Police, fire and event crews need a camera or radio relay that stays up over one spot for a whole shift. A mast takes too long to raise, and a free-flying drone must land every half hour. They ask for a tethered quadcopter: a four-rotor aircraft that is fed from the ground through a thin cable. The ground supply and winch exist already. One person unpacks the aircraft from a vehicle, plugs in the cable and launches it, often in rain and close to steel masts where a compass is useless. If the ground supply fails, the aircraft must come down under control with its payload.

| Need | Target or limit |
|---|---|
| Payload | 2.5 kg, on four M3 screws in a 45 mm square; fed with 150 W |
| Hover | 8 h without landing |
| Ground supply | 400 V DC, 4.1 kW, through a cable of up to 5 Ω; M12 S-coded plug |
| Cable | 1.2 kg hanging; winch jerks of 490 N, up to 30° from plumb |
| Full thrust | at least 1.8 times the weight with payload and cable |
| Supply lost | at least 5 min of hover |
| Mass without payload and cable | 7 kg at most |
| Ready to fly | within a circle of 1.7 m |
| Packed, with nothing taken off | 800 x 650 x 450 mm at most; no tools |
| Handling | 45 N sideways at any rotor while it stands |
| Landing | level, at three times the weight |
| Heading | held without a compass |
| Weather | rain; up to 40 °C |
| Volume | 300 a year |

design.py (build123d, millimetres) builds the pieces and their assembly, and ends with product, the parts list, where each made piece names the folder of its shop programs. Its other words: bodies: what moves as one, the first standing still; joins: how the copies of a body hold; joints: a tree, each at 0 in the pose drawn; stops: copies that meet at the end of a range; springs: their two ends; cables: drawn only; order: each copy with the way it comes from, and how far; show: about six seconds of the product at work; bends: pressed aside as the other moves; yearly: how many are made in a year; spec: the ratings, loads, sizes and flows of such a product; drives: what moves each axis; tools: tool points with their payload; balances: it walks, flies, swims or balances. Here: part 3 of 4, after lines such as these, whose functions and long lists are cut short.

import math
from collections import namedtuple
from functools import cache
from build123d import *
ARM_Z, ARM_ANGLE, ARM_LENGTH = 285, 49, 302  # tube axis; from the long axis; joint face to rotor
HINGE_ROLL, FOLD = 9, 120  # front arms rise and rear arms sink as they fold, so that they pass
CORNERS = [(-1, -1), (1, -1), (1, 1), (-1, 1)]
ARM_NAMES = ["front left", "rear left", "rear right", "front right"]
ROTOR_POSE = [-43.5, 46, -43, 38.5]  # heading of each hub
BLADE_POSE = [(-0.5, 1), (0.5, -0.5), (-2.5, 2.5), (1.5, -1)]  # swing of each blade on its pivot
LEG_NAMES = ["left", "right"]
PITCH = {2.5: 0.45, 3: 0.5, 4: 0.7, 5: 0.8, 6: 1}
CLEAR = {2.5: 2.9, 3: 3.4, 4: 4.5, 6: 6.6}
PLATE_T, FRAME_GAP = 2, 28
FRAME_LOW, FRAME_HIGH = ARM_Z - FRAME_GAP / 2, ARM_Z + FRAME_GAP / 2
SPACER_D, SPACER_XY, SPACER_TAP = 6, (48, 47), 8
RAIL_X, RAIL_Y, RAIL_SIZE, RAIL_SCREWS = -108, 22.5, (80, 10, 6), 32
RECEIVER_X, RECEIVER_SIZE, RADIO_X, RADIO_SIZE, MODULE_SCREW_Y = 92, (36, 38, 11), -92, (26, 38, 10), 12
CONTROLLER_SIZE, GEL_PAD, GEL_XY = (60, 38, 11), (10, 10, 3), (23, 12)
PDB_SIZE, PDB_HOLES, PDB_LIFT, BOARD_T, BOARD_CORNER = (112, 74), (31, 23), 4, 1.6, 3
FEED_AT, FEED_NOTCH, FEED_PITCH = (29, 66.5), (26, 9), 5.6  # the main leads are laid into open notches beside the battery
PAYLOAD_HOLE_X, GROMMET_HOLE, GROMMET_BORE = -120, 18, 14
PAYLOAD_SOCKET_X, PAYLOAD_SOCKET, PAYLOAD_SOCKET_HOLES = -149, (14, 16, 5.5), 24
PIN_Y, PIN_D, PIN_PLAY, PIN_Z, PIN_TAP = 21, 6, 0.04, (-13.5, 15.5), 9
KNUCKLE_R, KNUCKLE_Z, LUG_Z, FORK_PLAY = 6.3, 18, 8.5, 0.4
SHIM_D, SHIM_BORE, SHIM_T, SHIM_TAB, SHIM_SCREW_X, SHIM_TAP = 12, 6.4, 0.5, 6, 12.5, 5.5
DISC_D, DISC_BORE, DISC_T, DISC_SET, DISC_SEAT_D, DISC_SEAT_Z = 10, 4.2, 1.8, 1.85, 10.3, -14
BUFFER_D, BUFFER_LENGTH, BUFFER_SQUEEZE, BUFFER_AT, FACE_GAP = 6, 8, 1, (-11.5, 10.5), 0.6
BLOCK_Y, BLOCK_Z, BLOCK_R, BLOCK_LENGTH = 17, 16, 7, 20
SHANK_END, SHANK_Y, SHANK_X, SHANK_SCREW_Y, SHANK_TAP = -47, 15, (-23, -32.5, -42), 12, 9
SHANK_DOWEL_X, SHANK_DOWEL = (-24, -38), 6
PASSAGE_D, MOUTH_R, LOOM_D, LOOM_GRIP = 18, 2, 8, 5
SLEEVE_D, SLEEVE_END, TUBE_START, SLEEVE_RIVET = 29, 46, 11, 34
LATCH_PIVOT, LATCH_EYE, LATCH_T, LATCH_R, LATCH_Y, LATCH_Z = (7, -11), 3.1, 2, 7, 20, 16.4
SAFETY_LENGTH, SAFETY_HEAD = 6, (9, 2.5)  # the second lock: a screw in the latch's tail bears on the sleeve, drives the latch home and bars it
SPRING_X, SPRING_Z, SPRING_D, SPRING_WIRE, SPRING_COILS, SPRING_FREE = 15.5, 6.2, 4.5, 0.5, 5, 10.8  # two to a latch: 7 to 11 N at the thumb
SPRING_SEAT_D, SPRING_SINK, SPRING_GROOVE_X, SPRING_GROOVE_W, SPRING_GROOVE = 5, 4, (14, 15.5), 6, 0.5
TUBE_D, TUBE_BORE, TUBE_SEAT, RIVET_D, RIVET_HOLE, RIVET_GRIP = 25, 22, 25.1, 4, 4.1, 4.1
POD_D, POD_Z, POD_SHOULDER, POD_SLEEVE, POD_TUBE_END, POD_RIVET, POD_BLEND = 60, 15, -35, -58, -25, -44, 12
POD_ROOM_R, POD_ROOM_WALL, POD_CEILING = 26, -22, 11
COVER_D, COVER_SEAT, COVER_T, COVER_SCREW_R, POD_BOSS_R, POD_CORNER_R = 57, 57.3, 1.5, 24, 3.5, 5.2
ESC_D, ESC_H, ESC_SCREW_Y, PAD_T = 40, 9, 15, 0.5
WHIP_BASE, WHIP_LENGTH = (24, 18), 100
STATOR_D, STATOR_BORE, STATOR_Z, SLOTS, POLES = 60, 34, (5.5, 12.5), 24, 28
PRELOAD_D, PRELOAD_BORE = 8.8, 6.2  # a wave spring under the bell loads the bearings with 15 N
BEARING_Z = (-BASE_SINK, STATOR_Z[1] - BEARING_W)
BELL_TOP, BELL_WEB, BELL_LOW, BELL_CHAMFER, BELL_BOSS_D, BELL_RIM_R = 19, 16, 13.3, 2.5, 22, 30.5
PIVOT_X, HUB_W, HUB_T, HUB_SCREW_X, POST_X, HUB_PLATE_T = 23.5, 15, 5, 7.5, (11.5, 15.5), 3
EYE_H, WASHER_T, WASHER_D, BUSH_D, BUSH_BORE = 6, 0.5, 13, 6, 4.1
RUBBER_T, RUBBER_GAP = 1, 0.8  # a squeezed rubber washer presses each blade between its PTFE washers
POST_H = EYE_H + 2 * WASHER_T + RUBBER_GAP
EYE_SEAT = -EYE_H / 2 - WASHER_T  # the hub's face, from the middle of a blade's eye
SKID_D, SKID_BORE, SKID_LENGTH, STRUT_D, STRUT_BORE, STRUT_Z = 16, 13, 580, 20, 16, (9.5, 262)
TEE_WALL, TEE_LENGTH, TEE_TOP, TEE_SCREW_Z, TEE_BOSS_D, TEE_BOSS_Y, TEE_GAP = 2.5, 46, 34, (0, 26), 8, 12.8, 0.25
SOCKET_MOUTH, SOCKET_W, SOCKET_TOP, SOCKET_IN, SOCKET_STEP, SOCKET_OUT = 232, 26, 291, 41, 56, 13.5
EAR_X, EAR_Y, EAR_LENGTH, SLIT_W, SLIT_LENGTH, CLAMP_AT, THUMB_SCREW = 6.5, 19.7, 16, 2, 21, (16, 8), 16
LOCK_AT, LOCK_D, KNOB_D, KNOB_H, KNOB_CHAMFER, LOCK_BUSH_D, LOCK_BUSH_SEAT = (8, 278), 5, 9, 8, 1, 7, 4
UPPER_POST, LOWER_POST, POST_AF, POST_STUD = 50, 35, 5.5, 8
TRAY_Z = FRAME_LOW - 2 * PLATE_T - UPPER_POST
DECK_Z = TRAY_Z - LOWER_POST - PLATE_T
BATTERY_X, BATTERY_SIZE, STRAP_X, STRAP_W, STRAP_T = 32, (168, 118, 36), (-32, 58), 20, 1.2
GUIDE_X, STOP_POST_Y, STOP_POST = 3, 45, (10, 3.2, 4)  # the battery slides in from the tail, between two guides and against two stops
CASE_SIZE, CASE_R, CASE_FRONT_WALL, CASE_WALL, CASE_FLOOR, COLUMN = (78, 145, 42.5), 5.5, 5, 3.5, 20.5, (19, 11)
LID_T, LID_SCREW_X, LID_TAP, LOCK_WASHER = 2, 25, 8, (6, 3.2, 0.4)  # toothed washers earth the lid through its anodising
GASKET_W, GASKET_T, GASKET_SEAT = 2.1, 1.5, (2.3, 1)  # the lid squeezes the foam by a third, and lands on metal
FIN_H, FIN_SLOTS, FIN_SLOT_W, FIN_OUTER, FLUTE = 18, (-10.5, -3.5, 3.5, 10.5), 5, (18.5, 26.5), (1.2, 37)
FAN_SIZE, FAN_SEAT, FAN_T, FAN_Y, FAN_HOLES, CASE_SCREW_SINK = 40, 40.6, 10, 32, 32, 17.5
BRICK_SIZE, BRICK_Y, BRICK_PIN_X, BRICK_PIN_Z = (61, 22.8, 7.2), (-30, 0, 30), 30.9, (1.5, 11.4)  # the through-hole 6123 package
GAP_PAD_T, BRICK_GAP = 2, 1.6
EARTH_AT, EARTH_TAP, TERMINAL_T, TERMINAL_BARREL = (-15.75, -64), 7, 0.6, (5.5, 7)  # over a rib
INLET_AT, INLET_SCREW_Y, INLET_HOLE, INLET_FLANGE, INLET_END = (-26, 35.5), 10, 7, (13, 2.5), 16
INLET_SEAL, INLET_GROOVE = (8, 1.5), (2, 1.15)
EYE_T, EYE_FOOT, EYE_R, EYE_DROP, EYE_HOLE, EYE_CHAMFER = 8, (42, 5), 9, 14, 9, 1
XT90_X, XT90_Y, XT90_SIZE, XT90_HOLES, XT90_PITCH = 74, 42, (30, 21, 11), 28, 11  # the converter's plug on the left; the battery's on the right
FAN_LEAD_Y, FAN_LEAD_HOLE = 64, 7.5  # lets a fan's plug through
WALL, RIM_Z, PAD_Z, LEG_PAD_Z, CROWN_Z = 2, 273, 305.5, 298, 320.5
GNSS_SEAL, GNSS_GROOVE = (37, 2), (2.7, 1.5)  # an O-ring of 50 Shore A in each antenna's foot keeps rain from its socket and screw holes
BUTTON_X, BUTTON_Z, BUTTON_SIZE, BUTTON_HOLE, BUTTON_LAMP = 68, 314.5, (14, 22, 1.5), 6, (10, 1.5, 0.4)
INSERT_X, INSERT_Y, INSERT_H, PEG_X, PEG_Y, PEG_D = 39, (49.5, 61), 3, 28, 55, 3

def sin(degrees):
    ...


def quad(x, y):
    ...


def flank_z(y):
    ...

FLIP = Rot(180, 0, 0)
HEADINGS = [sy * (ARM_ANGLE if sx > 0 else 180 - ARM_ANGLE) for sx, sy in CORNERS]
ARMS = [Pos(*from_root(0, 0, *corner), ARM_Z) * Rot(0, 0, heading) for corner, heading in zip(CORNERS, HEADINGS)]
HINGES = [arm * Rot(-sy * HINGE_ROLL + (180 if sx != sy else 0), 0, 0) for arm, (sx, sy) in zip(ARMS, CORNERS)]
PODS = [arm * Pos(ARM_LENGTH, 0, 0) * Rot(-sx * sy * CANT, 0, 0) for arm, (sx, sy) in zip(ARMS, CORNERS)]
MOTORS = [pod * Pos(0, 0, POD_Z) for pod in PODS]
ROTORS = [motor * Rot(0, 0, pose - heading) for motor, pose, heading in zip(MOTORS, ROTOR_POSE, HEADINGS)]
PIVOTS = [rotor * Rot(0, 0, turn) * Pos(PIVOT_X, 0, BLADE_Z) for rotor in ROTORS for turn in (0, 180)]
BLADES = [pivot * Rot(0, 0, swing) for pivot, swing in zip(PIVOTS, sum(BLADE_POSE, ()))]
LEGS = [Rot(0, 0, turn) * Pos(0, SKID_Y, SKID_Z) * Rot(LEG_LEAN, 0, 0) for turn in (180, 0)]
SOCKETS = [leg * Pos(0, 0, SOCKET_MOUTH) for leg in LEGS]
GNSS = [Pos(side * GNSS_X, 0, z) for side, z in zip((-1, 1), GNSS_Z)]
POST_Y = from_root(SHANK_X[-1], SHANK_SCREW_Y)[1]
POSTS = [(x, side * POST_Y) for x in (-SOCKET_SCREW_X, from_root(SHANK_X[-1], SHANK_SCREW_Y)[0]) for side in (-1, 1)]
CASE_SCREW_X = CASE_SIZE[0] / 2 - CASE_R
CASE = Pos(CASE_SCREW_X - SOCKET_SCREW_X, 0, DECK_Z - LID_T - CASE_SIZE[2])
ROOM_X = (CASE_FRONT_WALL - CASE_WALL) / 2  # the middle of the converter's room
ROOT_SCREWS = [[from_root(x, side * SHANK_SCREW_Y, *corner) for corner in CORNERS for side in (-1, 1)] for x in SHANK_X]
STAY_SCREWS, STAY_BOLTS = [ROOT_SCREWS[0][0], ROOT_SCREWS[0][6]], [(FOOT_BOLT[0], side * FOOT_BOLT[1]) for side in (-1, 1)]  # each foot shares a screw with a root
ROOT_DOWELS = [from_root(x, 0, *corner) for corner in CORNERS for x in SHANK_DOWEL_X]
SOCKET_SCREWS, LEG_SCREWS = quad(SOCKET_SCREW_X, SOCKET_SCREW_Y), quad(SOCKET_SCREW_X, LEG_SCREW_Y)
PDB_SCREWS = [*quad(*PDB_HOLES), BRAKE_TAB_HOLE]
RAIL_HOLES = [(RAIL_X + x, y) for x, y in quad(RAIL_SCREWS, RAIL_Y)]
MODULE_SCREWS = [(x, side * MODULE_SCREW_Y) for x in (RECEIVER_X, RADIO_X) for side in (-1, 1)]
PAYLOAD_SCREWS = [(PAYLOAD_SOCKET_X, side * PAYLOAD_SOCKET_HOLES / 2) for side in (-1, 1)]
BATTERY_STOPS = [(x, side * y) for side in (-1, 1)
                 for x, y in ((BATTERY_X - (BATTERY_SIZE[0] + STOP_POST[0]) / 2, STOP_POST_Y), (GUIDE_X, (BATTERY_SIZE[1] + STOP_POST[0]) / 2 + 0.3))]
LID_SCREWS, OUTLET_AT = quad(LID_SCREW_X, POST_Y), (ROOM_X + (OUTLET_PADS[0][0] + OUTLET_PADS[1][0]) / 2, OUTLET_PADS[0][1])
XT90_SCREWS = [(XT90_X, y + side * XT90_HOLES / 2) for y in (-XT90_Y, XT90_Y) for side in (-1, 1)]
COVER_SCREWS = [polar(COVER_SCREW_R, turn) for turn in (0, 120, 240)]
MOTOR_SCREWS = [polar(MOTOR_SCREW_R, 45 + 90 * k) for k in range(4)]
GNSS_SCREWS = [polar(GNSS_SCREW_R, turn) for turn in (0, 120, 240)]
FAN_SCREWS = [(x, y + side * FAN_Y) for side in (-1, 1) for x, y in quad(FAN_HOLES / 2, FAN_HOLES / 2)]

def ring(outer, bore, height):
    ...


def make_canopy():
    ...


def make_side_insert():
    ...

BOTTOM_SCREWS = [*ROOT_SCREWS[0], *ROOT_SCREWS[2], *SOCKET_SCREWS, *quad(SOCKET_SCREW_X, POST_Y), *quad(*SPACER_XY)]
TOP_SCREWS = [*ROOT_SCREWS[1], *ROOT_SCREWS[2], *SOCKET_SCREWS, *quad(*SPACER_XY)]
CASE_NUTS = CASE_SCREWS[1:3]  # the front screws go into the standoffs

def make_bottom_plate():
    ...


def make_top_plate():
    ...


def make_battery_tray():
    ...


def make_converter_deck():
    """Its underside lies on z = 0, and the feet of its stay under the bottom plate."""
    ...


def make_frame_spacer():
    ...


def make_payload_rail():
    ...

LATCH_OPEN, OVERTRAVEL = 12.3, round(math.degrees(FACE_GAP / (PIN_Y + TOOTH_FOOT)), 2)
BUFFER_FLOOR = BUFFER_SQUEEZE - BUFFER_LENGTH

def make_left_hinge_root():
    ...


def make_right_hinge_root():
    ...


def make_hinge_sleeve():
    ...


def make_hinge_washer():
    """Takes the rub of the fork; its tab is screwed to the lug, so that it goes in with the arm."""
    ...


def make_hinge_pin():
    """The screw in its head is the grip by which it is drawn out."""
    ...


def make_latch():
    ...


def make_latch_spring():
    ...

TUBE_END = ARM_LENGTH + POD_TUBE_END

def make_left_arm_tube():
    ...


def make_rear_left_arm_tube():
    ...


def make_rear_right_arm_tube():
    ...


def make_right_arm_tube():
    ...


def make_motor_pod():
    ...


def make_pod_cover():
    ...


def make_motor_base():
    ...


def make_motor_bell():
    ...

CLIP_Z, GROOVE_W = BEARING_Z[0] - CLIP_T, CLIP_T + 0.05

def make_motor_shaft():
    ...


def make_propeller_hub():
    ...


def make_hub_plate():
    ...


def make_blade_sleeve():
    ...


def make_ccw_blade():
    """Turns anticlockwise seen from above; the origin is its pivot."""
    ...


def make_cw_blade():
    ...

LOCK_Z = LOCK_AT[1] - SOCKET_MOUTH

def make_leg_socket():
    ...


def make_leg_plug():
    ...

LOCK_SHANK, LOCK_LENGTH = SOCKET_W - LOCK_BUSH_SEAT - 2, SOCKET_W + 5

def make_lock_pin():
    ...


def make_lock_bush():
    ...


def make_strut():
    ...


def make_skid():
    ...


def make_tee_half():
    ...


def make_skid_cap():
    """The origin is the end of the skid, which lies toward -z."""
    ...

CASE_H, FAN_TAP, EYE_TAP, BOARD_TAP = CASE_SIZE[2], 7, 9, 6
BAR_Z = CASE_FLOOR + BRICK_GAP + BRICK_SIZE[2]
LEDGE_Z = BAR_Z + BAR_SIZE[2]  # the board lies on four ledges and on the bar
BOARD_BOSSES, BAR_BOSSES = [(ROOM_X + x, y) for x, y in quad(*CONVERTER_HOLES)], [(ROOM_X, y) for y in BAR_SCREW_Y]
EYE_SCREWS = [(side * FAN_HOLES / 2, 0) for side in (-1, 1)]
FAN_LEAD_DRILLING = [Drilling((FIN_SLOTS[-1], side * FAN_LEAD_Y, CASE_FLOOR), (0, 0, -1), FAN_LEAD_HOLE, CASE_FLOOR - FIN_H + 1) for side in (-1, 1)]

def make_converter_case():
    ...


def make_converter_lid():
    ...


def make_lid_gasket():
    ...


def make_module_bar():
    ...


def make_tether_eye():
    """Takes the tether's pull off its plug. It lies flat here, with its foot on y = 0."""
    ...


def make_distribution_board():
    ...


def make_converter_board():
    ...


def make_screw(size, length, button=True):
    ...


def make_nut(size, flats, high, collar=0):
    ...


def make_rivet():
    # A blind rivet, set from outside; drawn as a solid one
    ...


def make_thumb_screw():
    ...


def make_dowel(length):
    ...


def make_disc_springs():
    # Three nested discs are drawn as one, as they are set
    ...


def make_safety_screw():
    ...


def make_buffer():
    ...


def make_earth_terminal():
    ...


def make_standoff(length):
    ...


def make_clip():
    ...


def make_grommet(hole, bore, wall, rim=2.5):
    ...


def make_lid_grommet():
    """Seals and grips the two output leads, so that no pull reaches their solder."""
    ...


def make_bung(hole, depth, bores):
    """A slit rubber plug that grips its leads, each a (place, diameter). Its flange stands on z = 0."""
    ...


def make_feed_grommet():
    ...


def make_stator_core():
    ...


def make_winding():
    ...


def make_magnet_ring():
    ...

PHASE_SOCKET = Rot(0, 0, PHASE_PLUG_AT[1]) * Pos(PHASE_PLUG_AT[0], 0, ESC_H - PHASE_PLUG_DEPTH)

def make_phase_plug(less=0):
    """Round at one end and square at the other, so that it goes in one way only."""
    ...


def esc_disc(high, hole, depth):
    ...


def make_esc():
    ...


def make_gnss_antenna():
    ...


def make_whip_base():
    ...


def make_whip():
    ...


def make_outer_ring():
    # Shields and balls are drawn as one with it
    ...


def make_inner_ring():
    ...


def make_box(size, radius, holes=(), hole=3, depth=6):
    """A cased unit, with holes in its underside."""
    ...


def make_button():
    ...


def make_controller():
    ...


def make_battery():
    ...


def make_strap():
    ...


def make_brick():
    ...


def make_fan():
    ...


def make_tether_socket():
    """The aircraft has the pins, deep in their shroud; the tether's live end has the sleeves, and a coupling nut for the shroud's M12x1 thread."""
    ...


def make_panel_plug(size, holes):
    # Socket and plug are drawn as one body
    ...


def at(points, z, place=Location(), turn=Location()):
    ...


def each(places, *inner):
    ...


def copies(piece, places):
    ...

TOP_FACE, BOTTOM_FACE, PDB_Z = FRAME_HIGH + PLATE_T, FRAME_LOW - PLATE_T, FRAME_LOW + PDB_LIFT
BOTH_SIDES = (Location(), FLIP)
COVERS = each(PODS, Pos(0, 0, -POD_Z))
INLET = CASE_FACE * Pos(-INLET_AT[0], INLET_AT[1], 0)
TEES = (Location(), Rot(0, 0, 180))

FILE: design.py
KNUCKLES, BOARD_TOP, TRAY_TOP = each(HINGES, Pos(0, PIN_Y, 0)), LEDGE_Z + BOARD_T, TRAY_Z + PLATE_T
BLADE_OF = [("Cw blade", 1), ("Cw blade", 2), ("Ccw blade", 1), ("Ccw blade", 2), ("Cw blade", 3), ("Cw blade", 4), ("Ccw blade", 3), ("Ccw blade", 4)]

if __name__ == "__main__":
    m3x6, m3x8, m3x10, m3x12, nut = make_screw(3, 6), make_screw(3, 8), make_screw(3, 10), make_screw(3, 12), make_nut(3, 5.5, 2.4, 1.6)
    assembly = Compound(children=[
        Pos(0, 0, BOTTOM_FACE) * make_bottom_plate(),  # Bottom plate-1
        Pos(0, 0, FRAME_HIGH) * make_top_plate(),  # Top plate-1
        *copies(make_frame_spacer(), at(quad(*SPACER_XY), FRAME_LOW)),  # Frame spacer
        *copies(make_left_hinge_root(), HINGES[:2]),  # Left hinge root
        *copies(make_right_hinge_root(), HINGES[2:]),  # Right hinge root
        *copies(make_dowel(SHANK_DOWEL), at(ROOT_DOWELS, BOTTOM_FACE)),  # Bottom dowel
        *copies(make_dowel(SHANK_DOWEL), at(ROOT_DOWELS, TOP_FACE - SHANK_DOWEL)),  # Top dowel
        *copies(make_bung(PASSAGE_D, LOOM_GRIP, [((0, 0), LOOM_D)]), each(HINGES, Pos(SHANK_END, 0, 0) * Rot(0, -90, 0))),  # Loom grommet
        *copies(make_leg_socket(), SOCKETS),  # Leg socket
        *copies(make_lock_bush(), each(SOCKETS, Pos(-SOCKET_W / 2, LOCK_AT[0], LOCK_Z) * Rot(0, -90, 0))),  # Lock bush
        *copies(make_payload_rail(), at([(RAIL_X, -RAIL_Y), (RAIL_X, RAIL_Y)], BOTTOM_FACE - RAIL_SIZE[2])),  # Payload rail
        *copies(m3x8, at(RAIL_HOLES, FRAME_LOW)),  # Rail screw
        *copies(m3x8, at([p for p in BOTTOM_SCREWS if p not in POSTS + STAY_SCREWS], BOTTOM_FACE, turn=FLIP)),  # Bottom screw
        *copies(m3x8, at(TOP_SCREWS, TOP_FACE)),  # Top screw
        Pos(PAYLOAD_HOLE_X, 0, BOTTOM_FACE) * make_grommet(GROMMET_HOLE, GROMMET_BORE, PLATE_T),  # Frame grommet-1
        *copies(make_feed_grommet(), [Pos(*FEED_AT, z) for z in (BOTTOM_FACE, TRAY_Z)]),  # Feed grommet
        Pos(PAYLOAD_SOCKET_X, 0, BOTTOM_FACE) * FLIP * make_panel_plug(PAYLOAD_SOCKET, PAYLOAD_SOCKET_HOLES),  # Payload socket-1
        *copies(m3x10, at(PAYLOAD_SCREWS, BOTTOM_FACE - 2, turn=FLIP)),  # Payload screw
        *copies(nut, at(PAYLOAD_SCREWS, FRAME_LOW)),  # Payload nut
        *copies(ring(6, 3.2, PDB_LIFT), at(PDB_SCREWS, FRAME_LOW)),  # Board spacer
        Pos(0, 0, PDB_Z) * make_distribution_board(),  # Distribution board-1
        *copies(m3x12, at(PDB_SCREWS, PDB_Z + BOARD_T)),  # Board screw
        *copies(nut, at(PDB_SCREWS, BOTTOM_FACE, turn=FLIP)),  # Board nut
        Pos(RECEIVER_X, 0, FRAME_LOW) * make_box(RECEIVER_SIZE, 3, [(0, y) for _, y in MODULE_SCREWS[:2]]),  # Satellite receiver-1
        Pos(RADIO_X, 0, FRAME_LOW) * make_box(RADIO_SIZE, 3, [(0, y) for _, y in MODULE_SCREWS[:2]]),  # Radio-1
        *copies(m3x6, at(MODULE_SCREWS, BOTTOM_FACE, turn=FLIP)),  # Module screw
        *copies(make_box(GEL_PAD, 1), at(quad(*GEL_XY), TOP_FACE)),  # Gel pad
        Pos(0, 0, TOP_FACE + GEL_PAD[2]) * make_controller(),  # Flight controller-1
        make_canopy(),  # Canopy-1
        *copies(m3x12, at(ROOT_SCREWS[0], PAD_Z) + at(LEG_SCREWS, LEG_PAD_Z)),  # Canopy screw
        *copies(make_side_insert(), each(TEES, Pos(0, PEG_Y, flank_z(PEG_Y)))),  # Side insert
        Pos(BUTTON_X, 0, BUTTON_Z) * make_button(),  # Safety button-1
        *copies(make_gnss_antenna(), GNSS),  # Satellite antenna
        *copies(Torus(sum(GNSS_SEAL) / 2, GNSS_SEAL[1] / 2), each(GNSS, Pos(0, 0, GNSS_GROOVE[1] / 2))),  # Antenna seal
        *copies(m3x6, each(GNSS, *at(GNSS_SCREWS, -WALL, turn=FLIP))),  # Antenna screw
        *copies(make_hinge_pin(), KNUCKLES),  # Hinge pin
        *copies(make_screw(4, 6), each(KNUCKLES, Pos(0, 0, PIN_Z[1]))),  # Pin screw
        *copies(make_disc_springs(), each(KNUCKLES, Pos(0, 0, DISC_SEAT_Z) * FLIP)),  # Disc spring
        *copies(make_screw(4, 10), each(KNUCKLES, Pos(0, 0, DISC_SEAT_Z - DISC_SET) * FLIP)),  # Draw screw

        *copies(make_hinge_washer(), each(KNUCKLES, *each(BOTH_SIDES, Pos(0, 0, LUG_Z)))),  # Hinge washer
        *copies(make_screw(2.5, 5, False), each(KNUCKLES, *each(BOTH_SIDES, Pos(SHIM_SCREW_X, 0, LUG_Z + SHIM_T)))),  # Washer screw
        *copies(make_buffer(), each(HINGES, *[Pos(BUFFER_FLOOR, BUFFER_AT[0], side * BUFFER_AT[1]) * Rot(0, 90, 0) for side in (-1, 1)])),  # Arm buffer
        *copies(make_hinge_sleeve(), HINGES),  # Hinge sleeve
        *copies(make_latch(), HINGES),  # Latch
        *copies(make_safety_screw(), each(HINGES, Pos(SPRING_X, -BLOCK_Y - SAFETY_LENGTH, 0) * Rot(90, 0, 0))),  # Safety screw
        *copies(make_dowel(10), each(each(HINGES, Pos(*LATCH_PIVOT, 0)), *each(BOTH_SIDES, Pos(0, 0, LATCH_Z + LATCH_T - 10)))),  # Latch pin
        *copies(make_latch_spring(), each(HINGES, *[Pos(SPRING_X, -LATCH_Y - SPRING_GROOVE, z) * Rot(-90, 0, 0) for z in (-SPRING_Z, SPRING_Z)])),  # Latch spring
        ARMS[0] * make_left_arm_tube(),  # Left arm tube-1
        ARMS[1] * make_rear_left_arm_tube(),  # Rear left arm tube-1
        ARMS[2] * make_rear_right_arm_tube(),  # Rear right arm tube-1
        ARMS[3] * make_right_arm_tube(),  # Right arm tube-1
        *copies(make_rivet(), each(HINGES, *each(BOTH_SIDES, Pos(SLEEVE_RIVET, 0, SLEEVE_D / 2)))),  # Sleeve rivet
        *copies(make_rivet(), each(PODS, *each(BOTH_SIDES, Pos(POD_RIVET, 0, SLEEVE_D / 2)))),  # Pod rivet
        *copies(make_motor_pod(), PODS),  # Motor pod
        *copies(make_pod_cover(), COVERS),  # Pod cover
        *copies(make_screw(2.5, 6), each(COVERS, *at(COVER_SCREWS, 0, turn=FLIP))),  # Cover screw
        *copies(esc_disc(PAD_T, CLEAR[3], PAD_T), each(COVERS, Pos(0, 0, COVER_T))),  # Controller pad
        *copies(make_esc(), each(COVERS, Pos(0, 0, COVER_T + PAD_T))),  # Speed controller
        *copies(make_phase_plug(), each(COVERS, Pos(0, 0, COVER_T + PAD_T) * PHASE_SOCKET)),  # Phase plug
        *copies(m3x6, each(COVERS, *at([(0, -ESC_SCREW_Y), (0, ESC_SCREW_Y)], 0, turn=FLIP))),  # Controller screw
        COVERS[1] * make_whip_base(),  # Rod antenna base-1
        COVERS[1] * Pos(0, 0, -WHIP_BASE[1]) * make_whip(),  # Rod antenna-1
        COVERS[1] * Pos(0, 0, COVER_T) * make_nut(6, 10, 3),  # Antenna nut-1
        *copies(make_motor_base(), MOTORS),  # Motor base
        *copies(make_screw(3, 8, False), each(PODS, *at(MOTOR_SCREWS, POD_CEILING, turn=FLIP))),  # Motor screw
        *copies(make_stator_core(), MOTORS),  # Stator core
        *copies(make_winding(), MOTORS),  # Stator winding
        *copies(make_outer_ring(), each(MOTORS, *[Pos(0, 0, z) for z in BEARING_Z])),  # Bearing outer ring
        *copies(make_inner_ring(), each(MOTORS, *[Pos(0, 0, z) for z in BEARING_Z])),  # Bearing inner ring
        *copies(ring(PRELOAD_D, PRELOAD_BORE, BELL_LOW - STATOR_Z[1]), each(ROTORS, Pos(0, 0, STATOR_Z[1]))),  # Preload washer
        *copies(make_motor_shaft(), ROTORS),  # Motor shaft
        *copies(make_clip(), each(ROTORS, Pos(0, 0, CLIP_Z))),  # Shaft clip
        *copies(make_motor_bell(), ROTORS),  # Motor bell
        *copies(make_magnet_ring(), ROTORS),  # Magnet ring
        *copies(make_propeller_hub(), each(ROTORS, Pos(0, 0, BELL_TOP))),  # Propeller hub
        *copies(make_screw(3, 10, False), each(ROTORS, *at([(-HUB_SCREW_X, 0), (HUB_SCREW_X, 0)], BELL_TOP + HUB_T))),  # Hub screw
        *copies(make_blade_sleeve(), each(PIVOTS, Pos(0, 0, EYE_SEAT))),  # Blade sleeve
        *copies(ring(WASHER_D, BUSH_D + 0.2, WASHER_T), each(PIVOTS, Pos(0, 0, EYE_SEAT), Pos(0, 0, EYE_H / 2))),  # Blade washer
        *copies(ring(WASHER_D, BUSH_D + 0.2, RUBBER_T), each(PIVOTS, Pos(0, 0, -EYE_SEAT - (RUBBER_T - RUBBER_GAP) / 2))),  # Rubber washer
        *copies(make_cw_blade(), BLADES[0:2] + BLADES[4:6]),  # Cw blade
        *copies(make_ccw_blade(), BLADES[2:4] + BLADES[6:8]),  # Ccw blade
        *copies(make_hub_plate(), each(ROTORS, Pos(0, 0, BELL_TOP + HUB_T + POST_H))),  # Hub plate
        *copies(make_screw(4, 16), each(PIVOTS, Pos(0, 0, EYE_SEAT + POST_H + HUB_PLATE_T))),  # Pivot screw
        *copies(make_strut(), LEGS),  # Strut
        *copies(make_leg_plug(), LEGS),  # Leg plug
        *copies(make_skid(), LEGS),  # Skid
        *copies(make_tee_half(), each(LEGS, *TEES)),  # Tee half
        *copies(make_screw(3, 30), each(LEGS, *[Pos(0, TEE_BOSS_Y, z) * Rot(-90, 0, 0) for z in TEE_SCREW_Z])),  # Tee screw
        *copies(nut, each(LEGS, *[Pos(0, -TEE_BOSS_Y, z) * Rot(90, 0, 0) for z in TEE_SCREW_Z])),  # Tee nut
        *copies(make_skid_cap(), each(LEGS, *each(TEES, Pos(SKID_LENGTH / 2, 0, 0) * Rot(0, 90, 0)))),  # Skid cap
        *copies(make_lock_pin(), each(SOCKETS, Pos(SOCKET_W / 2, LOCK_AT[0], LOCK_Z) * Rot(0, 90, 0))),  # Lock pin
        *copies(make_thumb_screw(), each(SOCKETS, Pos(-EAR_X, *CLAMP_AT) * Rot(0, -90, 0))),  # Thumb screw
        *copies(make_standoff(UPPER_POST), at(POSTS, BOTTOM_FACE)),  # Upper standoff
        Pos(0, 0, TRAY_Z) * make_battery_tray(),  # Battery tray-1
        *copies(make_standoff(LOWER_POST), at(POSTS, TRAY_Z)),  # Lower standoff
        *copies(ring(*STOP_POST), at(BATTERY_STOPS, TRAY_TOP)),  # Battery stop
        *copies(m3x12, at(BATTERY_STOPS, TRAY_TOP + STOP_POST[2])),  # Tray screw
        *copies(nut, at(BATTERY_STOPS, TRAY_Z, turn=FLIP)),  # Tray nut
        Pos(BATTERY_X, 0, TRAY_TOP) * make_battery(),  # Rescue battery-1
        *copies(make_strap(), at([(x, 0) for x in STRAP_X], TRAY_TOP)),  # Battery strap
        Pos(0, 0, DECK_Z) * make_converter_deck(),  # Converter deck-1
        *copies(m3x8, at(POSTS[2:], DECK_Z, turn=FLIP)),  # Deck screw
        *copies(m3x10, at(STAY_SCREWS + STAY_BOLTS, BOTTOM_FACE - PLATE_T, turn=FLIP)),  # Stay screw
        *copies(nut, at(STAY_BOLTS, FRAME_LOW)),  # Stay nut
        Pos(XT90_X, -XT90_Y, DECK_Z + PLATE_T) * make_panel_plug(XT90_SIZE, XT90_HOLES),  # Supply connector-1
        Pos(XT90_X, XT90_Y, DECK_Z + PLATE_T) * make_panel_plug(XT90_SIZE, XT90_HOLES),  # Battery connector-1
        *copies(m3x10, at(XT90_SCREWS, DECK_Z + PLATE_T + 2)),  # Connector screw
        *copies(nut, at(XT90_SCREWS, DECK_Z, turn=FLIP)),  # Deck nut
        *copies(nut, at(CASE_NUTS, DECK_Z + PLATE_T)),  # Case nut
        CASE * make_converter_case(),  # Converter case-1
        CASE * Pos(0, 0, CASE_H - GASKET_SEAT[1]) * make_lid_gasket(),  # Lid gasket-1
        CASE * Pos(0, 0, CASE_H) * make_converter_lid(),  # Converter lid-1
        *copies(ring(*LOCK_WASHER), at(LID_SCREWS, CASE_H + LID_T, CASE)),  # Lid washer
        *copies(m3x8, at(LID_SCREWS, CASE_H + LID_T + LOCK_WASHER[2], CASE)),  # Lid screw
        CASE * Pos(*OUTLET_AT, CASE_H) * make_lid_grommet(),  # Lid grommet-1
        *copies(make_screw(3, 35, False), at(quad(CASE_SCREW_X, POST_Y), CASE_SCREW_SINK, CASE, FLIP)),  # Case screw
        *copies(make_box((*BRICK_SIZE[:2], GAP_PAD_T), 1), at([(ROOM_X, y) for y in BRICK_Y], CASE_FLOOR, CASE)),  # Module pad
        *copies(make_brick(), at([(ROOM_X, y) for y in BRICK_Y], CASE_FLOOR + BRICK_GAP, CASE)),  # Converter module
        CASE * Pos(ROOM_X, 0, BAR_Z) * make_module_bar(),  # Module bar-1
        CASE * Pos(ROOM_X, 0, LEDGE_Z) * make_converter_board(),  # Converter board-1
        *copies(m3x10, at(BAR_BOSSES, BOARD_TOP, CASE)),  # Bar screw
        *copies(m3x6, at(BOARD_BOSSES, BOARD_TOP, CASE)),  # Converter screw
        *copies(make_bung(FAN_LEAD_HOLE, CASE_FLOOR - FIN_H, [((-1, 0), 1), ((1, 0), 1)]), [CASE * Pos(hole.at) for hole in FAN_LEAD_DRILLING]),  # Fan grommet
        *copies(make_fan(), at([(0, -FAN_Y), (0, FAN_Y)], 0, CASE)),  # Fan
        *copies(make_screw(3, 16), at(FAN_SCREWS, 0, CASE, FLIP)),  # Fan screw
        CASE * Pos(*EARTH_AT, CASE_FLOOR) * make_earth_terminal(),  # Earth terminal-1
        CASE * Pos(*EARTH_AT, CASE_FLOOR + TERMINAL_T) * m3x6,  # Earth screw-1
        INLET * make_tether_socket(),  # Tether socket-1
        INLET * Pos(0, 0, INLET_GROOVE[1] / 2) * Torus(sum(INLET_SEAL) / 2, INLET_SEAL[1] / 2),  # Socket seal-1
        *copies(m3x6, at([(-INLET_SCREW_Y, 0), (INLET_SCREW_Y, 0)], INLET_FLANGE[1], INLET)),  # Socket screw
        CASE * Rot(90, 0, 0) * make_tether_eye(),  # Tether eye-1
        *copies(make_screw(3, 12, False), at(EYE_SCREWS, -EYE_FOOT[1], CASE, FLIP)),  # Eye screw
    ])


def made(name, material, finish, **more):
    return {name: {"folder": name.lower().replace(" ", "_"), "material": material, "finish": finish, **more}}


def bought(names, what, finish="blackened steel", **more):
    return {name: {"bought": what, "finish": finish, **more} for name in names.split(", ")}


def female(size, *holes):
    return [{"male": False, "d": size, "pitch": PITCH[size], "from": start, "to": end} for start, end in holes]


def male(size, start, end):
    return [{"male": True, "d": size, "pitch": PITCH[size], "from": start, "to": end}]


def standoff_threads(length):
    return male(3, (0, 0, 0), (0, 0, POST_STUD)) + female(3, ((0, 0, -length), (0, 0, POST_STUD + 1 - length)))


ALLOY, SHEET, STAINLESS, HARDENED, NYLON = "aluminium 6061-T6", "aluminium 5052-H32", "stainless steel 303", "stainless steel 420", "PA6-GF30"
LAMINATE = "phenolic laminate"
BLACK, CARBON, BRIGHT = "#1e1f22 anodised", "#27282b plastic", "stainless steel"
POST_ALLOY, POST_GREY = "aluminium 7075-T6", "#56606c anodised"
MOTOR_KIT = "frameless outrunner motor 6007, 24 slots, 28 poles, 120 rpm/V, 48 V, 20 A"
PIECES = {
    **made("Canopy", "PC-ABS", "#ee3f45 paint"), **made("Side insert", "PC-ABS", "#232428 plastic"),
    **made("Bottom plate", LAMINATE, CARBON), **made("Top plate", LAMINATE, CARBON),
    **made("Battery tray", LAMINATE, CARBON), **made("Converter deck", SHEET, BLACK),
    **made("Frame spacer", ALLOY, BLACK), **made("Payload rail", ALLOY, BLACK),
    **made("Left hinge root", ALLOY, BLACK), **made("Right hinge root", ALLOY, BLACK), **made("Hinge sleeve", ALLOY, BLACK),
    **made("Hinge pin", HARDENED, BRIGHT), **made("Latch", HARDENED, "blackened steel"), **made("Latch spring", "stainless steel 304", BRIGHT),
    **made("Left arm tube", LAMINATE, CARBON), **made("Right arm tube", LAMINATE, CARBON),
    **made("Rear left arm tube", LAMINATE, CARBON), **made("Rear right arm tube", LAMINATE, CARBON),
    **made("Motor pod", ALLOY, BLACK), **made("Pod cover", SHEET, BLACK), **made("Motor base", ALLOY, BLACK),
    **made("Motor bell", ALLOY, "#33353a anodised"), **made("Motor shaft", HARDENED, BRIGHT),
    **made("Propeller hub", ALLOY, BLACK), **made("Hub plate", ALLOY, BLACK), **made("Blade sleeve", STAINLESS, BRIGHT),
    **made("Cw blade", NYLON, "#404145 plastic"), **made("Ccw blade", NYLON, "#404145 plastic"),
    **made("Leg socket", ALLOY, BLACK), **made("Leg plug", ALLOY, "aluminium"),
    **made("Lock pin", ALLOY, BLACK, threads=male(4, (0, 0, -LOCK_SHANK), (0, 0, -LOCK_LENGTH))),
    **made("Lock bush", ALLOY, BLACK, threads=female(4, ((0, 0, -LOCK_BUSH_SEAT), (0, 0, KNOB_H)))),
    **made("Strut", LAMINATE, CARBON), **made("Skid", ALLOY, BLACK),
    **made("Tee half", NYLON, "#1e1f22 plastic"), **made("Skid cap", "rubber EPDM", "black rubber"),
    **made("Converter case", ALLOY, "#7b8b99 anodised"), **made("Converter lid", SHEET, "#7b8b99 anodised"), **made("Tether eye", ALLOY, BLACK),
    **made("Distribution board", "FR4", "green plastic"), **made("Converter board", "FR4", "green plastic"),
    **made("Hinge washer", "stainless steel 304", BRIGHT), **made("Module bar", SHEET, "aluminium"), **made("Lid gasket", "foam", "black foam"),  # closed-cell EPDM, self-adhesive
    # The black screws are class 10.9 with zinc flake against the weather; the finish names only their look
    **bought("Module screw, Antenna screw, Controller screw, Converter screw, Socket screw, Earth screw", "ISO7380 M3x6"),
    **bought("Rail screw, Bottom screw, Top screw, Deck screw, Lid screw", "ISO7380 M3x8"), **bought("Connector screw, Payload screw, Bar screw, Stay screw", "ISO7380 M3x10"),
    **bought("Washer screw", "ISO4762 M2.5x5", BRIGHT), **bought("Tray screw", "ISO7380 M3x12", BRIGHT),
    **bought("Disc spring", "three nested disc springs 10 x 4.2 x 0.6, 2.05 high when free, 1500 N at 1.85", material="spring steel"),
    **bought("Preload washer", "bearing wave washer 6.2 x 8.8 x 0.15, 1.4 high when free, 15 N at 0.8", BRIGHT, material="stainless steel", grams=0.04),
    **bought("Lid washer", "toothed lock washer DIN 6797 A3.2", BRIGHT, material="stainless steel"),
    **bought("Earth terminal", "toothed crimp flag terminal M3", "tin", material="brass"),
    **bought("Board screw, Canopy screw", "ISO7380 M3x12"), **bought("Fan screw", "ISO7380 M3x16"), **bought("Tee screw", "ISO7380 M3x30", BRIGHT),
    **bought("Cover screw", "ISO7380 M2.5x6"), **bought("Pin screw", "ISO7380 M4x6"), **bought("Draw screw", "ISO7380 M4x10"), **bought("Pivot screw", "ISO7380 M4x16"),
    **bought("Motor screw", "ISO4762 M3x8"), **bought("Hub screw", "ISO4762 M3x10"), **bought("Case screw", "ISO4762 M3x35"), **bought("Eye screw", "ISO4762 M3x12"),
    **bought("Board nut, Tee nut, Deck nut, Tray nut, Payload nut, Case nut, Stay nut", "ISO10511 M3"), **bought("Antenna nut", "ISO4035 M6"),
    **bought("Latch pin", "ISO2338 3x10"), **bought("Bottom dowel, Top dowel", f"ISO2338 3x{SHANK_DOWEL}", BRIGHT), **bought("Shaft clip", "DIN6799 5"),
    **bought("Sleeve rivet, Pod rivet", f"RIVET {RIVET_D}x{RIVET_GRIP}", "aluminium"),
    **bought("Bearing outer ring, Bearing inner ring", "BEARING 696", BRIGHT),
    **bought("Thumb screw", f"knurled thumb screw DIN 464 M3x{THUMB_SCREW}", BRIGHT, material="stainless steel", threads=male(3, (0, 0, 0), (0, 0, -THUMB_SCREW))),
    **bought("Safety screw", f"flat knurled thumb screw M3x{SAFETY_LENGTH}, head 9, with nylon locking patch", material="stainless steel", threads=male(3, (0, 0, 0), (0, 0, -SAFETY_LENGTH))),
    **bought("Arm buffer", f"polyurethane buffer {BUFFER_D} x {BUFFER_LENGTH}, 90 Shore A, 110 N at 1", "black rubber", material="polyurethane rubber"),
    **bought("Upper standoff", f"hexagon standoff M3 x {UPPER_POST}, male and female", POST_GREY, material=POST_ALLOY, threads=standoff_threads(UPPER_POST)),
    **bought("Lower standoff", f"hexagon standoff M3 x {LOWER_POST}, male and female", POST_GREY, material=POST_ALLOY, threads=standoff_threads(LOWER_POST)),
    **bought("Board spacer", "nylon spacer 3.2 x 6 x 4", "black plastic", material="PA6"), **bought("Battery stop", "nylon spacer 3.2 x 10 x 4", "black plastic", material="PA6"),
    **bought("Blade washer", "glass-filled PTFE washer 6.2 x 13 x 0.5", "#303030 plastic", material="PTFE"),
    **bought("Rubber washer", "EPDM washer 6.2 x 13 x 1, 50 Shore A", "black rubber", material="rubber EPDM"),
    **bought("Frame grommet", "slit rubber grommet 14 x 18 x 2", "black rubber", material="rubber"),
    **bought("Feed grommet", "slit oval rubber grommet 22.4 x 5.6, for an opening of 26 x 9 in 2 sheet", "black rubber", material="rubber"),
    **bought("Loom grommet", "slit rubber cable plug for a hole of 18, bore 8", "black rubber", material="rubber"),
    **bought("Lid grommet", "slit sealing grommet with two holes of 5.5, for a hole of 24 in 2 sheet", "black rubber", material="rubber EPDM"),
    **bought("Fan grommet", "slit sealing plug with two holes of 1, for a hole of 7.5", "black rubber", material="rubber EPDM"),
    **bought("Socket seal", f"ORING {INLET_SEAL[0]}x{INLET_SEAL[1]}", "black rubber", material="rubber EPDM"),
    **bought("Antenna seal", f"ORING {GNSS_SEAL[0]}x{GNSS_SEAL[1]}", "black rubber", material="rubber EPDM"),
    **bought("Gel pad", "self-adhesive silicone gel damper 10 x 10 x 3", "#3f7fd0 plastic", material="silicone"),
    **bought("Controller pad", "thermal pad 40 x 0.5", "#c98fa0 plastic", material="silicone"),
    **bought("Module pad", "self-adhesive thermal gap pad 61 x 22.8 x 2, 6 W/mK", "#c98fa0 plastic", material="silicone"),
    **bought("Stator core", MOTOR_KIT, "#9aa39b paint", material="electrical steel", grams=52),
    **bought("Stator winding", MOTOR_KIT, "copper", material="copper", grams=42),
    **bought("Magnet ring", MOTOR_KIT, "#1e2026 paint", material="steel", grams=53),
    **bought("Speed controller", "potted sensorless motor speed controller, 30 to 75 V, 40 A, with current telemetry, set to drive with 19 A and brake with 5 A at most", "#202020 plastic", grams=28,
             threads=female(3, *[((0, y, 0), (0, y, 5)) for y in (-ESC_SCREW_Y, ESC_SCREW_Y)])),
    **bought("Phase plug", "keyed three-pole motor plug, 30 A", "#e8c021 plastic", material="PA6", grams=2),
    **bought("Flight controller", "flight controller with gyros, accelerometers and barometer, 5 V 2.5 W", "#26282c plastic", grams=45),
    **bought("Satellite receiver", "dual-antenna RTK GNSS receiver, 5 V 1 W", "#7d838a paint", grams=32, threads=female(3, *[((0, y, 0), (0, y, 6)) for _, y in MODULE_SCREWS[:2]])),
    **bought("Radio", "telemetry and control radio 2.4 GHz, 12 V 3 W", "#30507a paint", grams=24, threads=female(3, *[((0, y, 0), (0, y, 6)) for _, y in MODULE_SCREWS[:2]])),
    **bought("Satellite antenna", "helical GNSS antenna 53 x 45 with SMA socket and O-ring groove", "#1f2024 plastic", grams=45, threads=female(3, *[((*p, 0), (*p, 6)) for p in GNSS_SCREWS])),
    **bought("Rod antenna base", "bulkhead antenna mount with two M6 studs", "#9db4c6 plastic", grams=9,
             threads=male(6, (0, 0, 0), (0, 0, 6)) + male(6, (0, 0, -WHIP_BASE[1]), (0, 0, -WHIP_BASE[1] - 6))),
    **bought("Rod antenna", f"2.4 GHz rod antenna, {WHIP_LENGTH} long, M6 socket", "#15171c plastic", grams=10, threads=female(6, ((0, 0, 0), (0, 0, -7)))),
    **bought("Safety button", "self-adhesive membrane push switch with lamp, 5 V", "#303236 plastic", grams=1),
    **bought("Rescue battery", "lithium polymer battery 10S 37 V 5.4 Ah 100 A, cased, with fuse, protection board and thermistor", "#191c22 plastic", grams=1300),
    **bought("Battery strap", "non-slip hook-and-loop strap 20 x 400", "#141414 plastic", material="fabric", grams=8, flexible=True),
    **bought("Supply connector", "XT90 panel connector with its plug, 90 A", "#e8c021 plastic", material="PA6", grams=18),
    **bought("Battery connector", "XT90-S anti-spark panel connector with its plug, 90 A", "#e8c021 plastic", material="PA6", grams=18),
    **bought("Payload socket", "XT30 (2+2) panel socket, 15 A, with two signal contacts", "#e8c021 plastic", material="PA6", grams=3),
    **bought("Converter module", "isolated bus converter module 6123, 400 V to 50 V, 35 A, 1750 W", "#202020 plastic", grams=41),
    **bought("Fan", "fan 40 x 40 x 10, 48 V 2 W", "black plastic", grams=15),
    **bought("Tether socket", "M12 S-coded flange inlet with shrouded pins: two poles, pilot and earth, 630 V 12 A, sealed", "#5a6c82 plastic", material="PBT-GF30 V0", grams=9),
}


def named(piece, *numbers):
    return [f"{piece}-{n}" for n in numbers]


def first(piece, count):
    return named(piece, *range(1, count + 1))


def share(k, counts):
    """The copies that belong to the k-th arm or leg, from how many of each piece it has."""
    return [f"{piece}-{k * count + n + 1}" for piece, count in counts.items() for n in range(count)]


def point(place, x=0, y=0, z=0):
    return [round(v, 3) + 0.0 for v in (place * Pos(x, y, z)).position]


def way(place, x=0, y=0, z=0):
    return [round(v, 5) + 0.0 for v in (place * Pos(x, y, z)).position - place.position]


def put(names, source, travel=40, **more):
    return {"put": [names] if isinstance(names, str) else names, "from": source, "travel": travel, **more}


UP, DOWN, AFT, AHEAD, RIGHT, LEFT = [0, 0, 1], [0, 0, -1], [1, 0, 0], [-1, 0, 0], [0, 1, 0], [0, -1, 0]
ROOTS = first("Left hinge root", 2) + first("Right hinge root", 2)
TUBES = ["Left arm tube-1", "Rear left arm tube-1", "Rear right arm tube-1", "Right arm tube-1"]
WHIP = ["Rod antenna base-1", "Rod antenna-1"]
POST_R = (POST_X[1] - POST_X[0]) / 2
POST_END = Vector(PIVOT_X - sum(POST_X) / 2, HUB_W / 2 - POST_R)  # the centre of a post's round end, from the pivot
BLADE_SWING = round(180 - math.degrees(math.atan2(POST_END.Y, POST_END.X) + math.asin((HUB_W / 2 + POST_R) / POST_END.length)), 1)  # until its neck meets a post of the hub
LOCK_TURNS, CLAMP_TURNS, SAFETY_TURNS = 35, 34, (5.5, 12)  # the safety screw frees its latch, and comes out


def blades_laid(k):
    """For folding, front blades are laid along their arm and rear blades away from it."""
    target = HEADINGS[k] + (180 if CORNERS[k][0] < 0 else 0)
    return {f"{ARM_NAMES[k]} blade {n + 1}": math.copysign(88, sin(target - ROTOR_POSE[k] - 180 * n)) for n in range(2)}


def unbarred(k):
    return {f"{ARM_NAMES[k]} safety screw": 360 * SAFETY_TURNS[0]}


def ready_to_fold(k):
    own = {**unbarred(k), f"{ARM_NAMES[k]} latch": LATCH_OPEN, **blades_laid(k)}
    ahead = CORNERS.index((-1, CORNERS[k][1]))
    return own if ahead == k else {**ready_to_fold(ahead), f"{ARM_NAMES[ahead]} fold": FOLD, **own}


bodies, joints, stops, springs, bends, drives = {"frame": ["Bottom plate-1"]}, [], [], [], [], []
# Screws in tapped metal go in with thread locker, which also seals them, and is not listed as a join
joins = [["Side insert-1", "Canopy-1", "glue"], ["Side insert-2", "Canopy-1", "glue"], ["Safety button-1", "Canopy-1", "glue"],
         ["Lid grommet-1", "Converter lid-1", "press"], ["Lid gasket-1", "Converter case-1", "glue"],
         ["Feed grommet-1", "Bottom plate-1", "glue"], ["Feed grommet-2", "Battery tray-1", "glue"],
         *[[bung, "Converter case-1", "press"] for bung in first("Fan grommet", 2)],
         *[[pad, other, "glue"] for pad in first("Gel pad", 4) for other in ("Top plate-1", "Flight controller-1")],
         *[[strap, "Rescue battery-1", "tie"] for strap in first("Battery strap", 2)],  # closed by hook and loop
         *[[module, "Converter board-1", "solder"] for module in first("Converter module", 3)],
         ["Module bar-1", "Converter board-1", "glue"],  # by transfer tape, in line with the board's holes
         *[[f"Module pad-{n}", "Converter case-1", "glue"] for n in (1, 2, 3)]]
root_steps, arm_steps, propeller_steps, leg_steps = [], [], [], []

for k, name in enumerate(ARM_NAMES):
    one, hinge, root, tube = (lambda piece: f"{piece}-{k + 1}"), HINGES[k], ROOTS[k], TUBES[k]
    up, down = way(MOTORS[k], z=1), way(MOTORS[k], z=-1)
    pair = lambda piece: share(k, {piece: 2})
    arm, latch, safety, rotor, sleeve = f"{name} arm", f"{name} latch", f"{name} safety screw", f"{name} rotor", one("Hinge sleeve")
    blades = [f"{piece}-{n}" for piece, n in BLADE_OF[2 * k:2 * k + 2]]
    washers = share(k, {"Blade washer": 4})
    bodies[arm] = [tube, *share(k, {"Hinge sleeve": 1, "Hinge washer": 2, "Washer screw": 2, "Latch pin": 2, "Latch spring": 2, "Sleeve rivet": 2, "Pod rivet": 2,
                                    "Motor pod": 1, "Pod cover": 1, "Cover screw": 3, "Controller pad": 1, "Speed controller": 1, "Controller screw": 2, "Phase plug": 1,
                                    "Motor base": 1, "Motor screw": 4, "Stator core": 1, "Stator winding": 1, "Bearing outer ring": 2}), *([*WHIP, "Antenna nut-1"] if k == 1 else [])]
    bodies[latch], bodies[safety] = [one("Latch")], [one("Safety screw")]
    bodies[rotor] = share(k, {"Motor bell": 1, "Magnet ring": 1, "Motor shaft": 1, "Shaft clip": 1, "Bearing inner ring": 2, "Propeller hub": 1, "Hub screw": 2,
                              "Preload washer": 1, "Blade sleeve": 2, "Blade washer": 4, "Rubber washer": 2, "Hub plate": 1, "Pivot screw": 2})
    joints += [{"name": f"{name} fold", "type": "hinge", "on": "frame", "moves": arm, "at": point(hinge, y=PIN_Y), "axis": way(hinge, z=1), "range": [-OVERTRAVEL, FOLD],
                "after": ready_to_fold(k), "holds_by": [one("Latch"), root]},  # open; folded, the friction from the disc springs holds it
               {"name": latch, "type": "hinge", "on": arm, "moves": latch, "at": point(hinge, *LATCH_PIVOT), "axis": way(hinge, z=1), "range": [0, LATCH_OPEN],
                "after": unbarred(k), "holds_by": [one("Safety screw"), sleeve]},
               {"name": safety, "type": "screw", "on": latch, "moves": safety, "at": point(hinge, SPRING_X, -LATCH_Y), "axis": way(hinge, y=-1),
                "pitch": PITCH[3], "range": [0, 360 * SAFETY_TURNS[1]], "comes_out": True},
               {"name": rotor, "type": "hinge", "on": arm, "moves": rotor, "at": point(MOTORS[k]), "axis": up}]
    stops += [{"joint": f"{name} fold", "at": end, "between": [sleeve, root]} for end in (-OVERTRAVEL, FOLD)]
    stops += [*[{"joint": latch, "at": end, "between": [one("Latch"), sleeve]} for end in (0, LATCH_OPEN)], {"joint": safety, "at": 0, "between": [one("Safety screw"), sleeve]}]
    bends += [[buffer, sleeve] for buffer in pair("Arm buffer")]
    springs += [{"copy": spring, "from": [arm, point(hinge, SPRING_X, SPRING_SINK - BLOCK_Y, z)], "to": [latch, point(hinge, SPRING_X, -LATCH_Y - SPRING_GROOVE, z)]}
                for spring, z in zip(pair("Latch spring"), (-SPRING_Z, SPRING_Z))]
    drives += [{"joint": rotor, "by": [one("Stator core"), one("Magnet ring")], "rated": 1.0, "peak": 1.5, "speed": 4800 * 6}]
    for n, (blade, swing) in enumerate(zip(blades, BLADE_POSE[k])):
        joint, ends = f"{name} blade {n + 1}", [-BLADE_SWING - swing, BLADE_SWING - swing]
        bodies[joint] = [blade]
        joints += [{"name": joint, "type": "hinge", "on": rotor, "moves": joint, "at": point(PIVOTS[2 * k + n]), "axis": up, "range": ends, "holds_by": [washers[2 * n + 1], blade]}]
        stops += [{"joint": joint, "at": end, "between": [blade, one("Propeller hub")]} for end in ends]
    joins += [[tube, sleeve, "glue"], [tube, one("Motor pod"), "glue"], [one("Stator core"), one("Motor base"), "glue"], [one("Magnet ring"), one("Motor bell"), "glue"],
              [one("Motor shaft"), one("Motor bell"), "press"], [one("Phase plug"), one("Speed controller"), "press"],
              *[[pin, sleeve, "press"] for pin in pair("Latch pin")],
              *[[race, one("Motor base"), "press"] for race in pair("Bearing outer ring")],
              *[[fitting, root, "press"] for fitting in share(k, {"Bottom dowel": 2, "Top dowel": 2, "Loom grommet": 1, "Arm buffer": 2})]]
    out, top, under, side = way(hinge, x=1), way(hinge, z=1), way(hinge, z=-1), way(hinge, y=-1)
    bearings = list(zip(pair("Bearing outer ring"), pair("Bearing inner ring")))
    root_steps += [{"group": f"{name} root", "steps": [{"put": [root]}, put(pair("Bottom dowel"), DOWN), put(pair("Top dowel"), UP), put(pair("Arm buffer"), out, 10)]},
                   put(f"@{name} root", UP)]
    arm_steps += [
        {"group": f"{name} bell", "steps": [{"put": [one("Motor bell")]}, put(one("Motor shaft"), up), put(one("Magnet ring"), down)]},
        {"group": f"{name} motor", "steps": [{"put": [one("Motor base")]}, put([*bearings[0]], down), put([*bearings[1]], up), put([one("Stator core"), one("Stator winding")], up),
                                             put(one("Preload washer"), up), put(f"@{name} bell", up), put(one("Shaft clip"), way(ROTORS[k], x=-1))]},
        # The motor's plug hangs out of the pod on its leads' loop, and is pushed in before the cover goes up
        {"group": f"{name} cover", "steps": [{"put": [one("Pod cover")]}, *([put(WHIP[0], down), put("Antenna nut-1", up), put(WHIP[1], down)] if k == 1 else []),
                                             put(one("Controller pad"), up), put(one("Speed controller"), up), put(pair("Controller screw"), down), put(one("Phase plug"), up, 15)]},
        {"group": arm, "steps": [{"put": [tube]}, put(sleeve, way(hinge, x=-1), 60), put(one("Motor pod"), out, 60),
                                 put(pair("Sleeve rivet")[0], top), put(pair("Sleeve rivet")[1], under), put(pair("Pod rivet")[0], up), put(pair("Pod rivet")[1], down),
                                 *[put(pair(piece)[n], source) for n, source in enumerate((top, under)) for piece in ("Hinge washer", "Washer screw")],
                                 put(f"@{name} motor", up), put(share(k, {"Motor screw": 4}), down), put(f"@{name} cover", down), put(share(k, {"Cover screw": 3}), down)]},
        put(f"@{arm}", out), put(one("Hinge pin"), top), put(one("Pin screw"), top), put(one("Disc spring"), under), put(one("Draw screw"), under),
        put(one("Loom grommet"), way(hinge, x=-1), 10), put(pair("Latch spring"), side, 10), put(one("Latch"), side), put(pair("Latch pin")[0], top), put(pair("Latch pin")[1], under),
        put(one("Safety screw"), side, 10)]
    propeller_steps += [put(one("Propeller hub"), up), put(pair("Hub screw"), up), put(pair("Blade sleeve"), up), put(washers[0::2], up), put(blades, up),
                        put(washers[1::2], up), put(pair("Rubber washer"), up), put(one("Hub plate"), up), put(pair("Pivot screw"), up)]

for k, name in enumerate(LEG_NAMES):
    one, socket = (lambda piece: f"{piece}-{k + 1}"), SOCKETS[k]
    pair = lambda piece: share(k, {piece: 2})
    leg, lock, clamp = f"{name} leg", f"{name} leg lock", f"{name} leg clamp"
    bodies[leg] = share(k, {"Strut": 1, "Leg plug": 1, "Skid": 1, "Tee half": 2, "Tee screw": 2, "Tee nut": 2, "Skid cap": 2})
    bodies[lock], bodies[clamp] = [one("Lock pin")], [one("Thumb screw")]
    joints += [{"name": lock, "type": "screw", "on": "frame", "moves": lock, "at": point(socket, 0, LOCK_AT[0], LOCK_Z), "axis": way(socket, x=1),
                "pitch": PITCH[4], "range": [0, 360 * LOCK_TURNS], "comes_out": True},
               {"name": clamp, "type": "screw", "on": "frame", "moves": clamp, "at": point(socket, 0, *CLAMP_AT), "axis": way(socket, x=-1),
                "pitch": PITCH[3], "range": [0, 360 * CLAMP_TURNS], "comes_out": True},
               {"name": f"{name} leg release", "type": "slide", "on": "frame", "moves": leg, "at": point(socket), "axis": way(socket, z=-1), "range": [0, 60],
                "after": {lock: 360 * LOCK_TURNS, clamp: 360}, "comes_out": True, "lifted": True, "holds_by": [one("Lock pin"), one("Leg plug")]}]
    stops += [{"joint": lock, "at": 0, "between": [one("Lock pin"), one("Leg socket")]}, {"joint": clamp, "at": 0, "between": [one("Thumb screw"), one("Leg socket")]},
              {"joint": f"{name} leg release", "at": 0, "between": [one("Leg plug"), one("Leg socket")]}]
    joins += [[one("Leg plug"), one("Strut"), "glue"], [one("Lock bush"), one("Leg socket"), "press"], *[[cap, one("Skid"), "press"] for cap in pair("Skid cap")]]
    outward, inward = way(socket, y=1), way(socket, y=-1)
    leg_steps += [{"group": leg, "steps": [{"put": [pair("Tee half")[1]]}, put([one("Strut"), one("Skid")], outward), put(pair("Tee half")[0], outward),
                                           put(pair("Tee screw"), outward), put(pair("Tee nut"), inward), put(one("Leg plug"), way(socket, z=1)),
                                           put(pair("Skid cap")[0], way(socket, x=1)), put(pair("Skid cap")[1], way(socket, x=-1))]},
                  put(f"@{leg}", way(socket, z=-1), 70), put(one("Lock pin"), way(socket, x=1)), put(one("Thumb screw"), way(socket, x=-1), 20)]

order = [
    {"put": ["Bottom plate-1"]}, put("Frame grommet-1", UP), put(first("Payload rail", 2), DOWN), put(first("Rail screw", 4), UP),
    put("Payload socket-1", DOWN), put(first("Payload screw", 2), DOWN), put(first("Payload nut", 2), UP),
    *root_steps, put(first("Leg socket", 2) + first("Frame spacer", 4), UP), put(first("Bottom screw", 22), DOWN), put(first("Upper standoff", 4), DOWN),
    *[put(f"Lock bush-{k + 1}", way(socket, x=-1), 15) for k, socket in enumerate(SOCKETS)],
    put(first("Board spacer", 5), UP), put("Distribution board-1", UP), put(first("Board screw", 5), UP), put(first("Board nut", 5), DOWN), put("Feed grommet-1", RIGHT, 15),
    put(["Satellite receiver-1", "Radio-1"], UP), put(first("Module screw", 4), DOWN),
    put("Top plate-1", UP), put(first("Top screw", len(TOP_SCREWS)), UP), put(first("Gel pad", 4), UP), put("Flight controller-1", UP),
    *arm_steps,
    {"group": "tray", "steps": [{"put": ["Battery tray-1"]}, put(first("Battery stop", 4), UP), put(first("Tray screw", 4), UP), put(first("Tray nut", 4), DOWN)]},
    put("@tray", DOWN), put(first("Lower standoff", 4), DOWN), put("Feed grommet-2", RIGHT, 15),
    {"group": "deck", "steps": [{"put": ["Converter deck-1"]}, put(["Supply connector-1", "Battery connector-1"], UP),
                                put(first("Connector screw", 4), UP), put(first("Deck nut", 4), DOWN)]},
    put("@deck", DOWN, 100), put(first("Deck screw", 2), DOWN), put(first("Stay screw", 4), DOWN), put(first("Stay nut", 2), UP),
    {"group": "inlet", "steps": [{"put": ["Tether socket-1"]}, put("Socket seal-1", AFT, 10)]},
    # On the bench each module is plugged into the board down to the bar, which sets its height, and soldered; the board is varnished after that
    {"group": "power stage", "steps": [{"put": ["Converter board-1"]}, put("Module bar-1", DOWN), *[put(module, DOWN) for module in first("Converter module", 3)]]},
    # The board's screws place the modules on their pads; then the inlet's leads are pushed into their terminal
    {"group": "converter", "steps": [
        {"put": ["Converter case-1"]}, put(first("Fan", 2), DOWN), put(first("Fan screw", 8), DOWN), put(first("Fan grommet", 2), UP),
        put("Tether eye-1", DOWN), put(first("Eye screw", 2), DOWN),
        put(first("Module pad", 3), UP), put("@power stage", UP), put(first("Bar screw", 4), UP), put(first("Converter screw", 4), UP),
        put("@inlet", AHEAD), put(first("Socket screw", 2), AHEAD), put("Earth terminal-1", UP), put("Earth screw-1", UP),
        put("Lid gasket-1", UP), put("Converter lid-1", UP), put(first("Lid washer", 4), UP), put(first("Lid screw", 4), UP), put("Lid grommet-1", UP)]},
    put("@converter", DOWN), put(first("Case screw", 4), DOWN, 60),
    *[{"put": [nut], "path": [[0, 0, 8], [0, side * 30, 0]]} for nut, side in zip(first("Case nut", 2), (-1, 1))],
    put("Rescue battery-1", AFT, 180), {"put": first("Battery strap", 2), "in_place": "tied"},
    *leg_steps,
    *[{"group": f"{end} antenna", "steps": [{"put": [f"Satellite antenna-{n}"]}, put(f"Antenna seal-{n}", DOWN, 10)]} for n, end in ((1, "front"), (2, "rear"))],
    {"group": "canopy", "steps": [{"put": ["Canopy-1"]}, put("@front antenna", UP), put("@rear antenna", UP), put(first("Antenna screw", 6), DOWN),
                                  put([*first("Side insert", 2), "Safety button-1"], UP)]},
    put("@canopy", UP, 80), put(first("Canopy screw", 12), UP),
    *propeller_steps,
]


def cable(d, colour, *through):
    return {"d": d, "finish": f"{colour} rubber", "through": [list(step) for step in through]}


def fixed(x, y, z, heading):
    return "frame", [round(v, 2) for v in (x, y, z)], heading


TWIST_X, TWIST_R, TWIST_TURNS = (76, 232), 7.5, 3  # gives the 44 mm that folding draws out of a tube
BRAID_END = 58  # a springy braid, gripped in the root and free in the tube, guards the leads at the fold and pushes them back in


def along_arm(k, on, y, z, *places):
    return [(on, point(ARMS[k], x, y, z), way(ARMS[k], x=1)) for x in places]


def across_fold(k, y=0, z=0):
    return [*along_arm(k, "frame", y, z, SHANK_END - 2, -6), *along_arm(k, f"{ARM_NAMES[k]} arm", y, z, 6, BRAID_END)]


def through_arm(k, y, z):
    """From the mouth of a hinge root, across the fold, and in a loose twist along the tube to the pod."""
    body, lead = f"{ARM_NAMES[k]} arm", (TWIST_X[1] - TWIST_X[0]) / TWIST_TURNS
    radii = [TWIST_R / 2, *[TWIST_R] * (4 * TWIST_TURNS - 1), TWIST_R / 2]
    twist = [ARMS[k] * Pos(TWIST_X[0] + lead * n / 4, 0, 0) * Rot(math.degrees(math.atan2(z, y)) + 90 * n, 0, 0) for n in range(4 * TWIST_TURNS + 1)]
    return [*across_fold(k, y, z), *[(body, point(place, y=r), way(place, *Vector(lead, 0, 2 * math.pi * r).normalized())) for place, r in zip(twist, radii)],
            *along_arm(k, body, y, z, ARM_LENGTH + POD_RIVET - 4, TUBE_END)]


def into_controller(k, y):
    return f"{ARM_NAMES[k]} arm", point(PODS[k], -11, y, COVER_T + PAD_T + ESC_H - POD_Z), way(PODS[k], x=0.6, z=-0.8)


LOOP_R, LOOP_PITCH, LOOP_Z, LOOP_BEND = 16.3, 2.6, 6.6, 8.4  # under the motor's screws and over the power leads
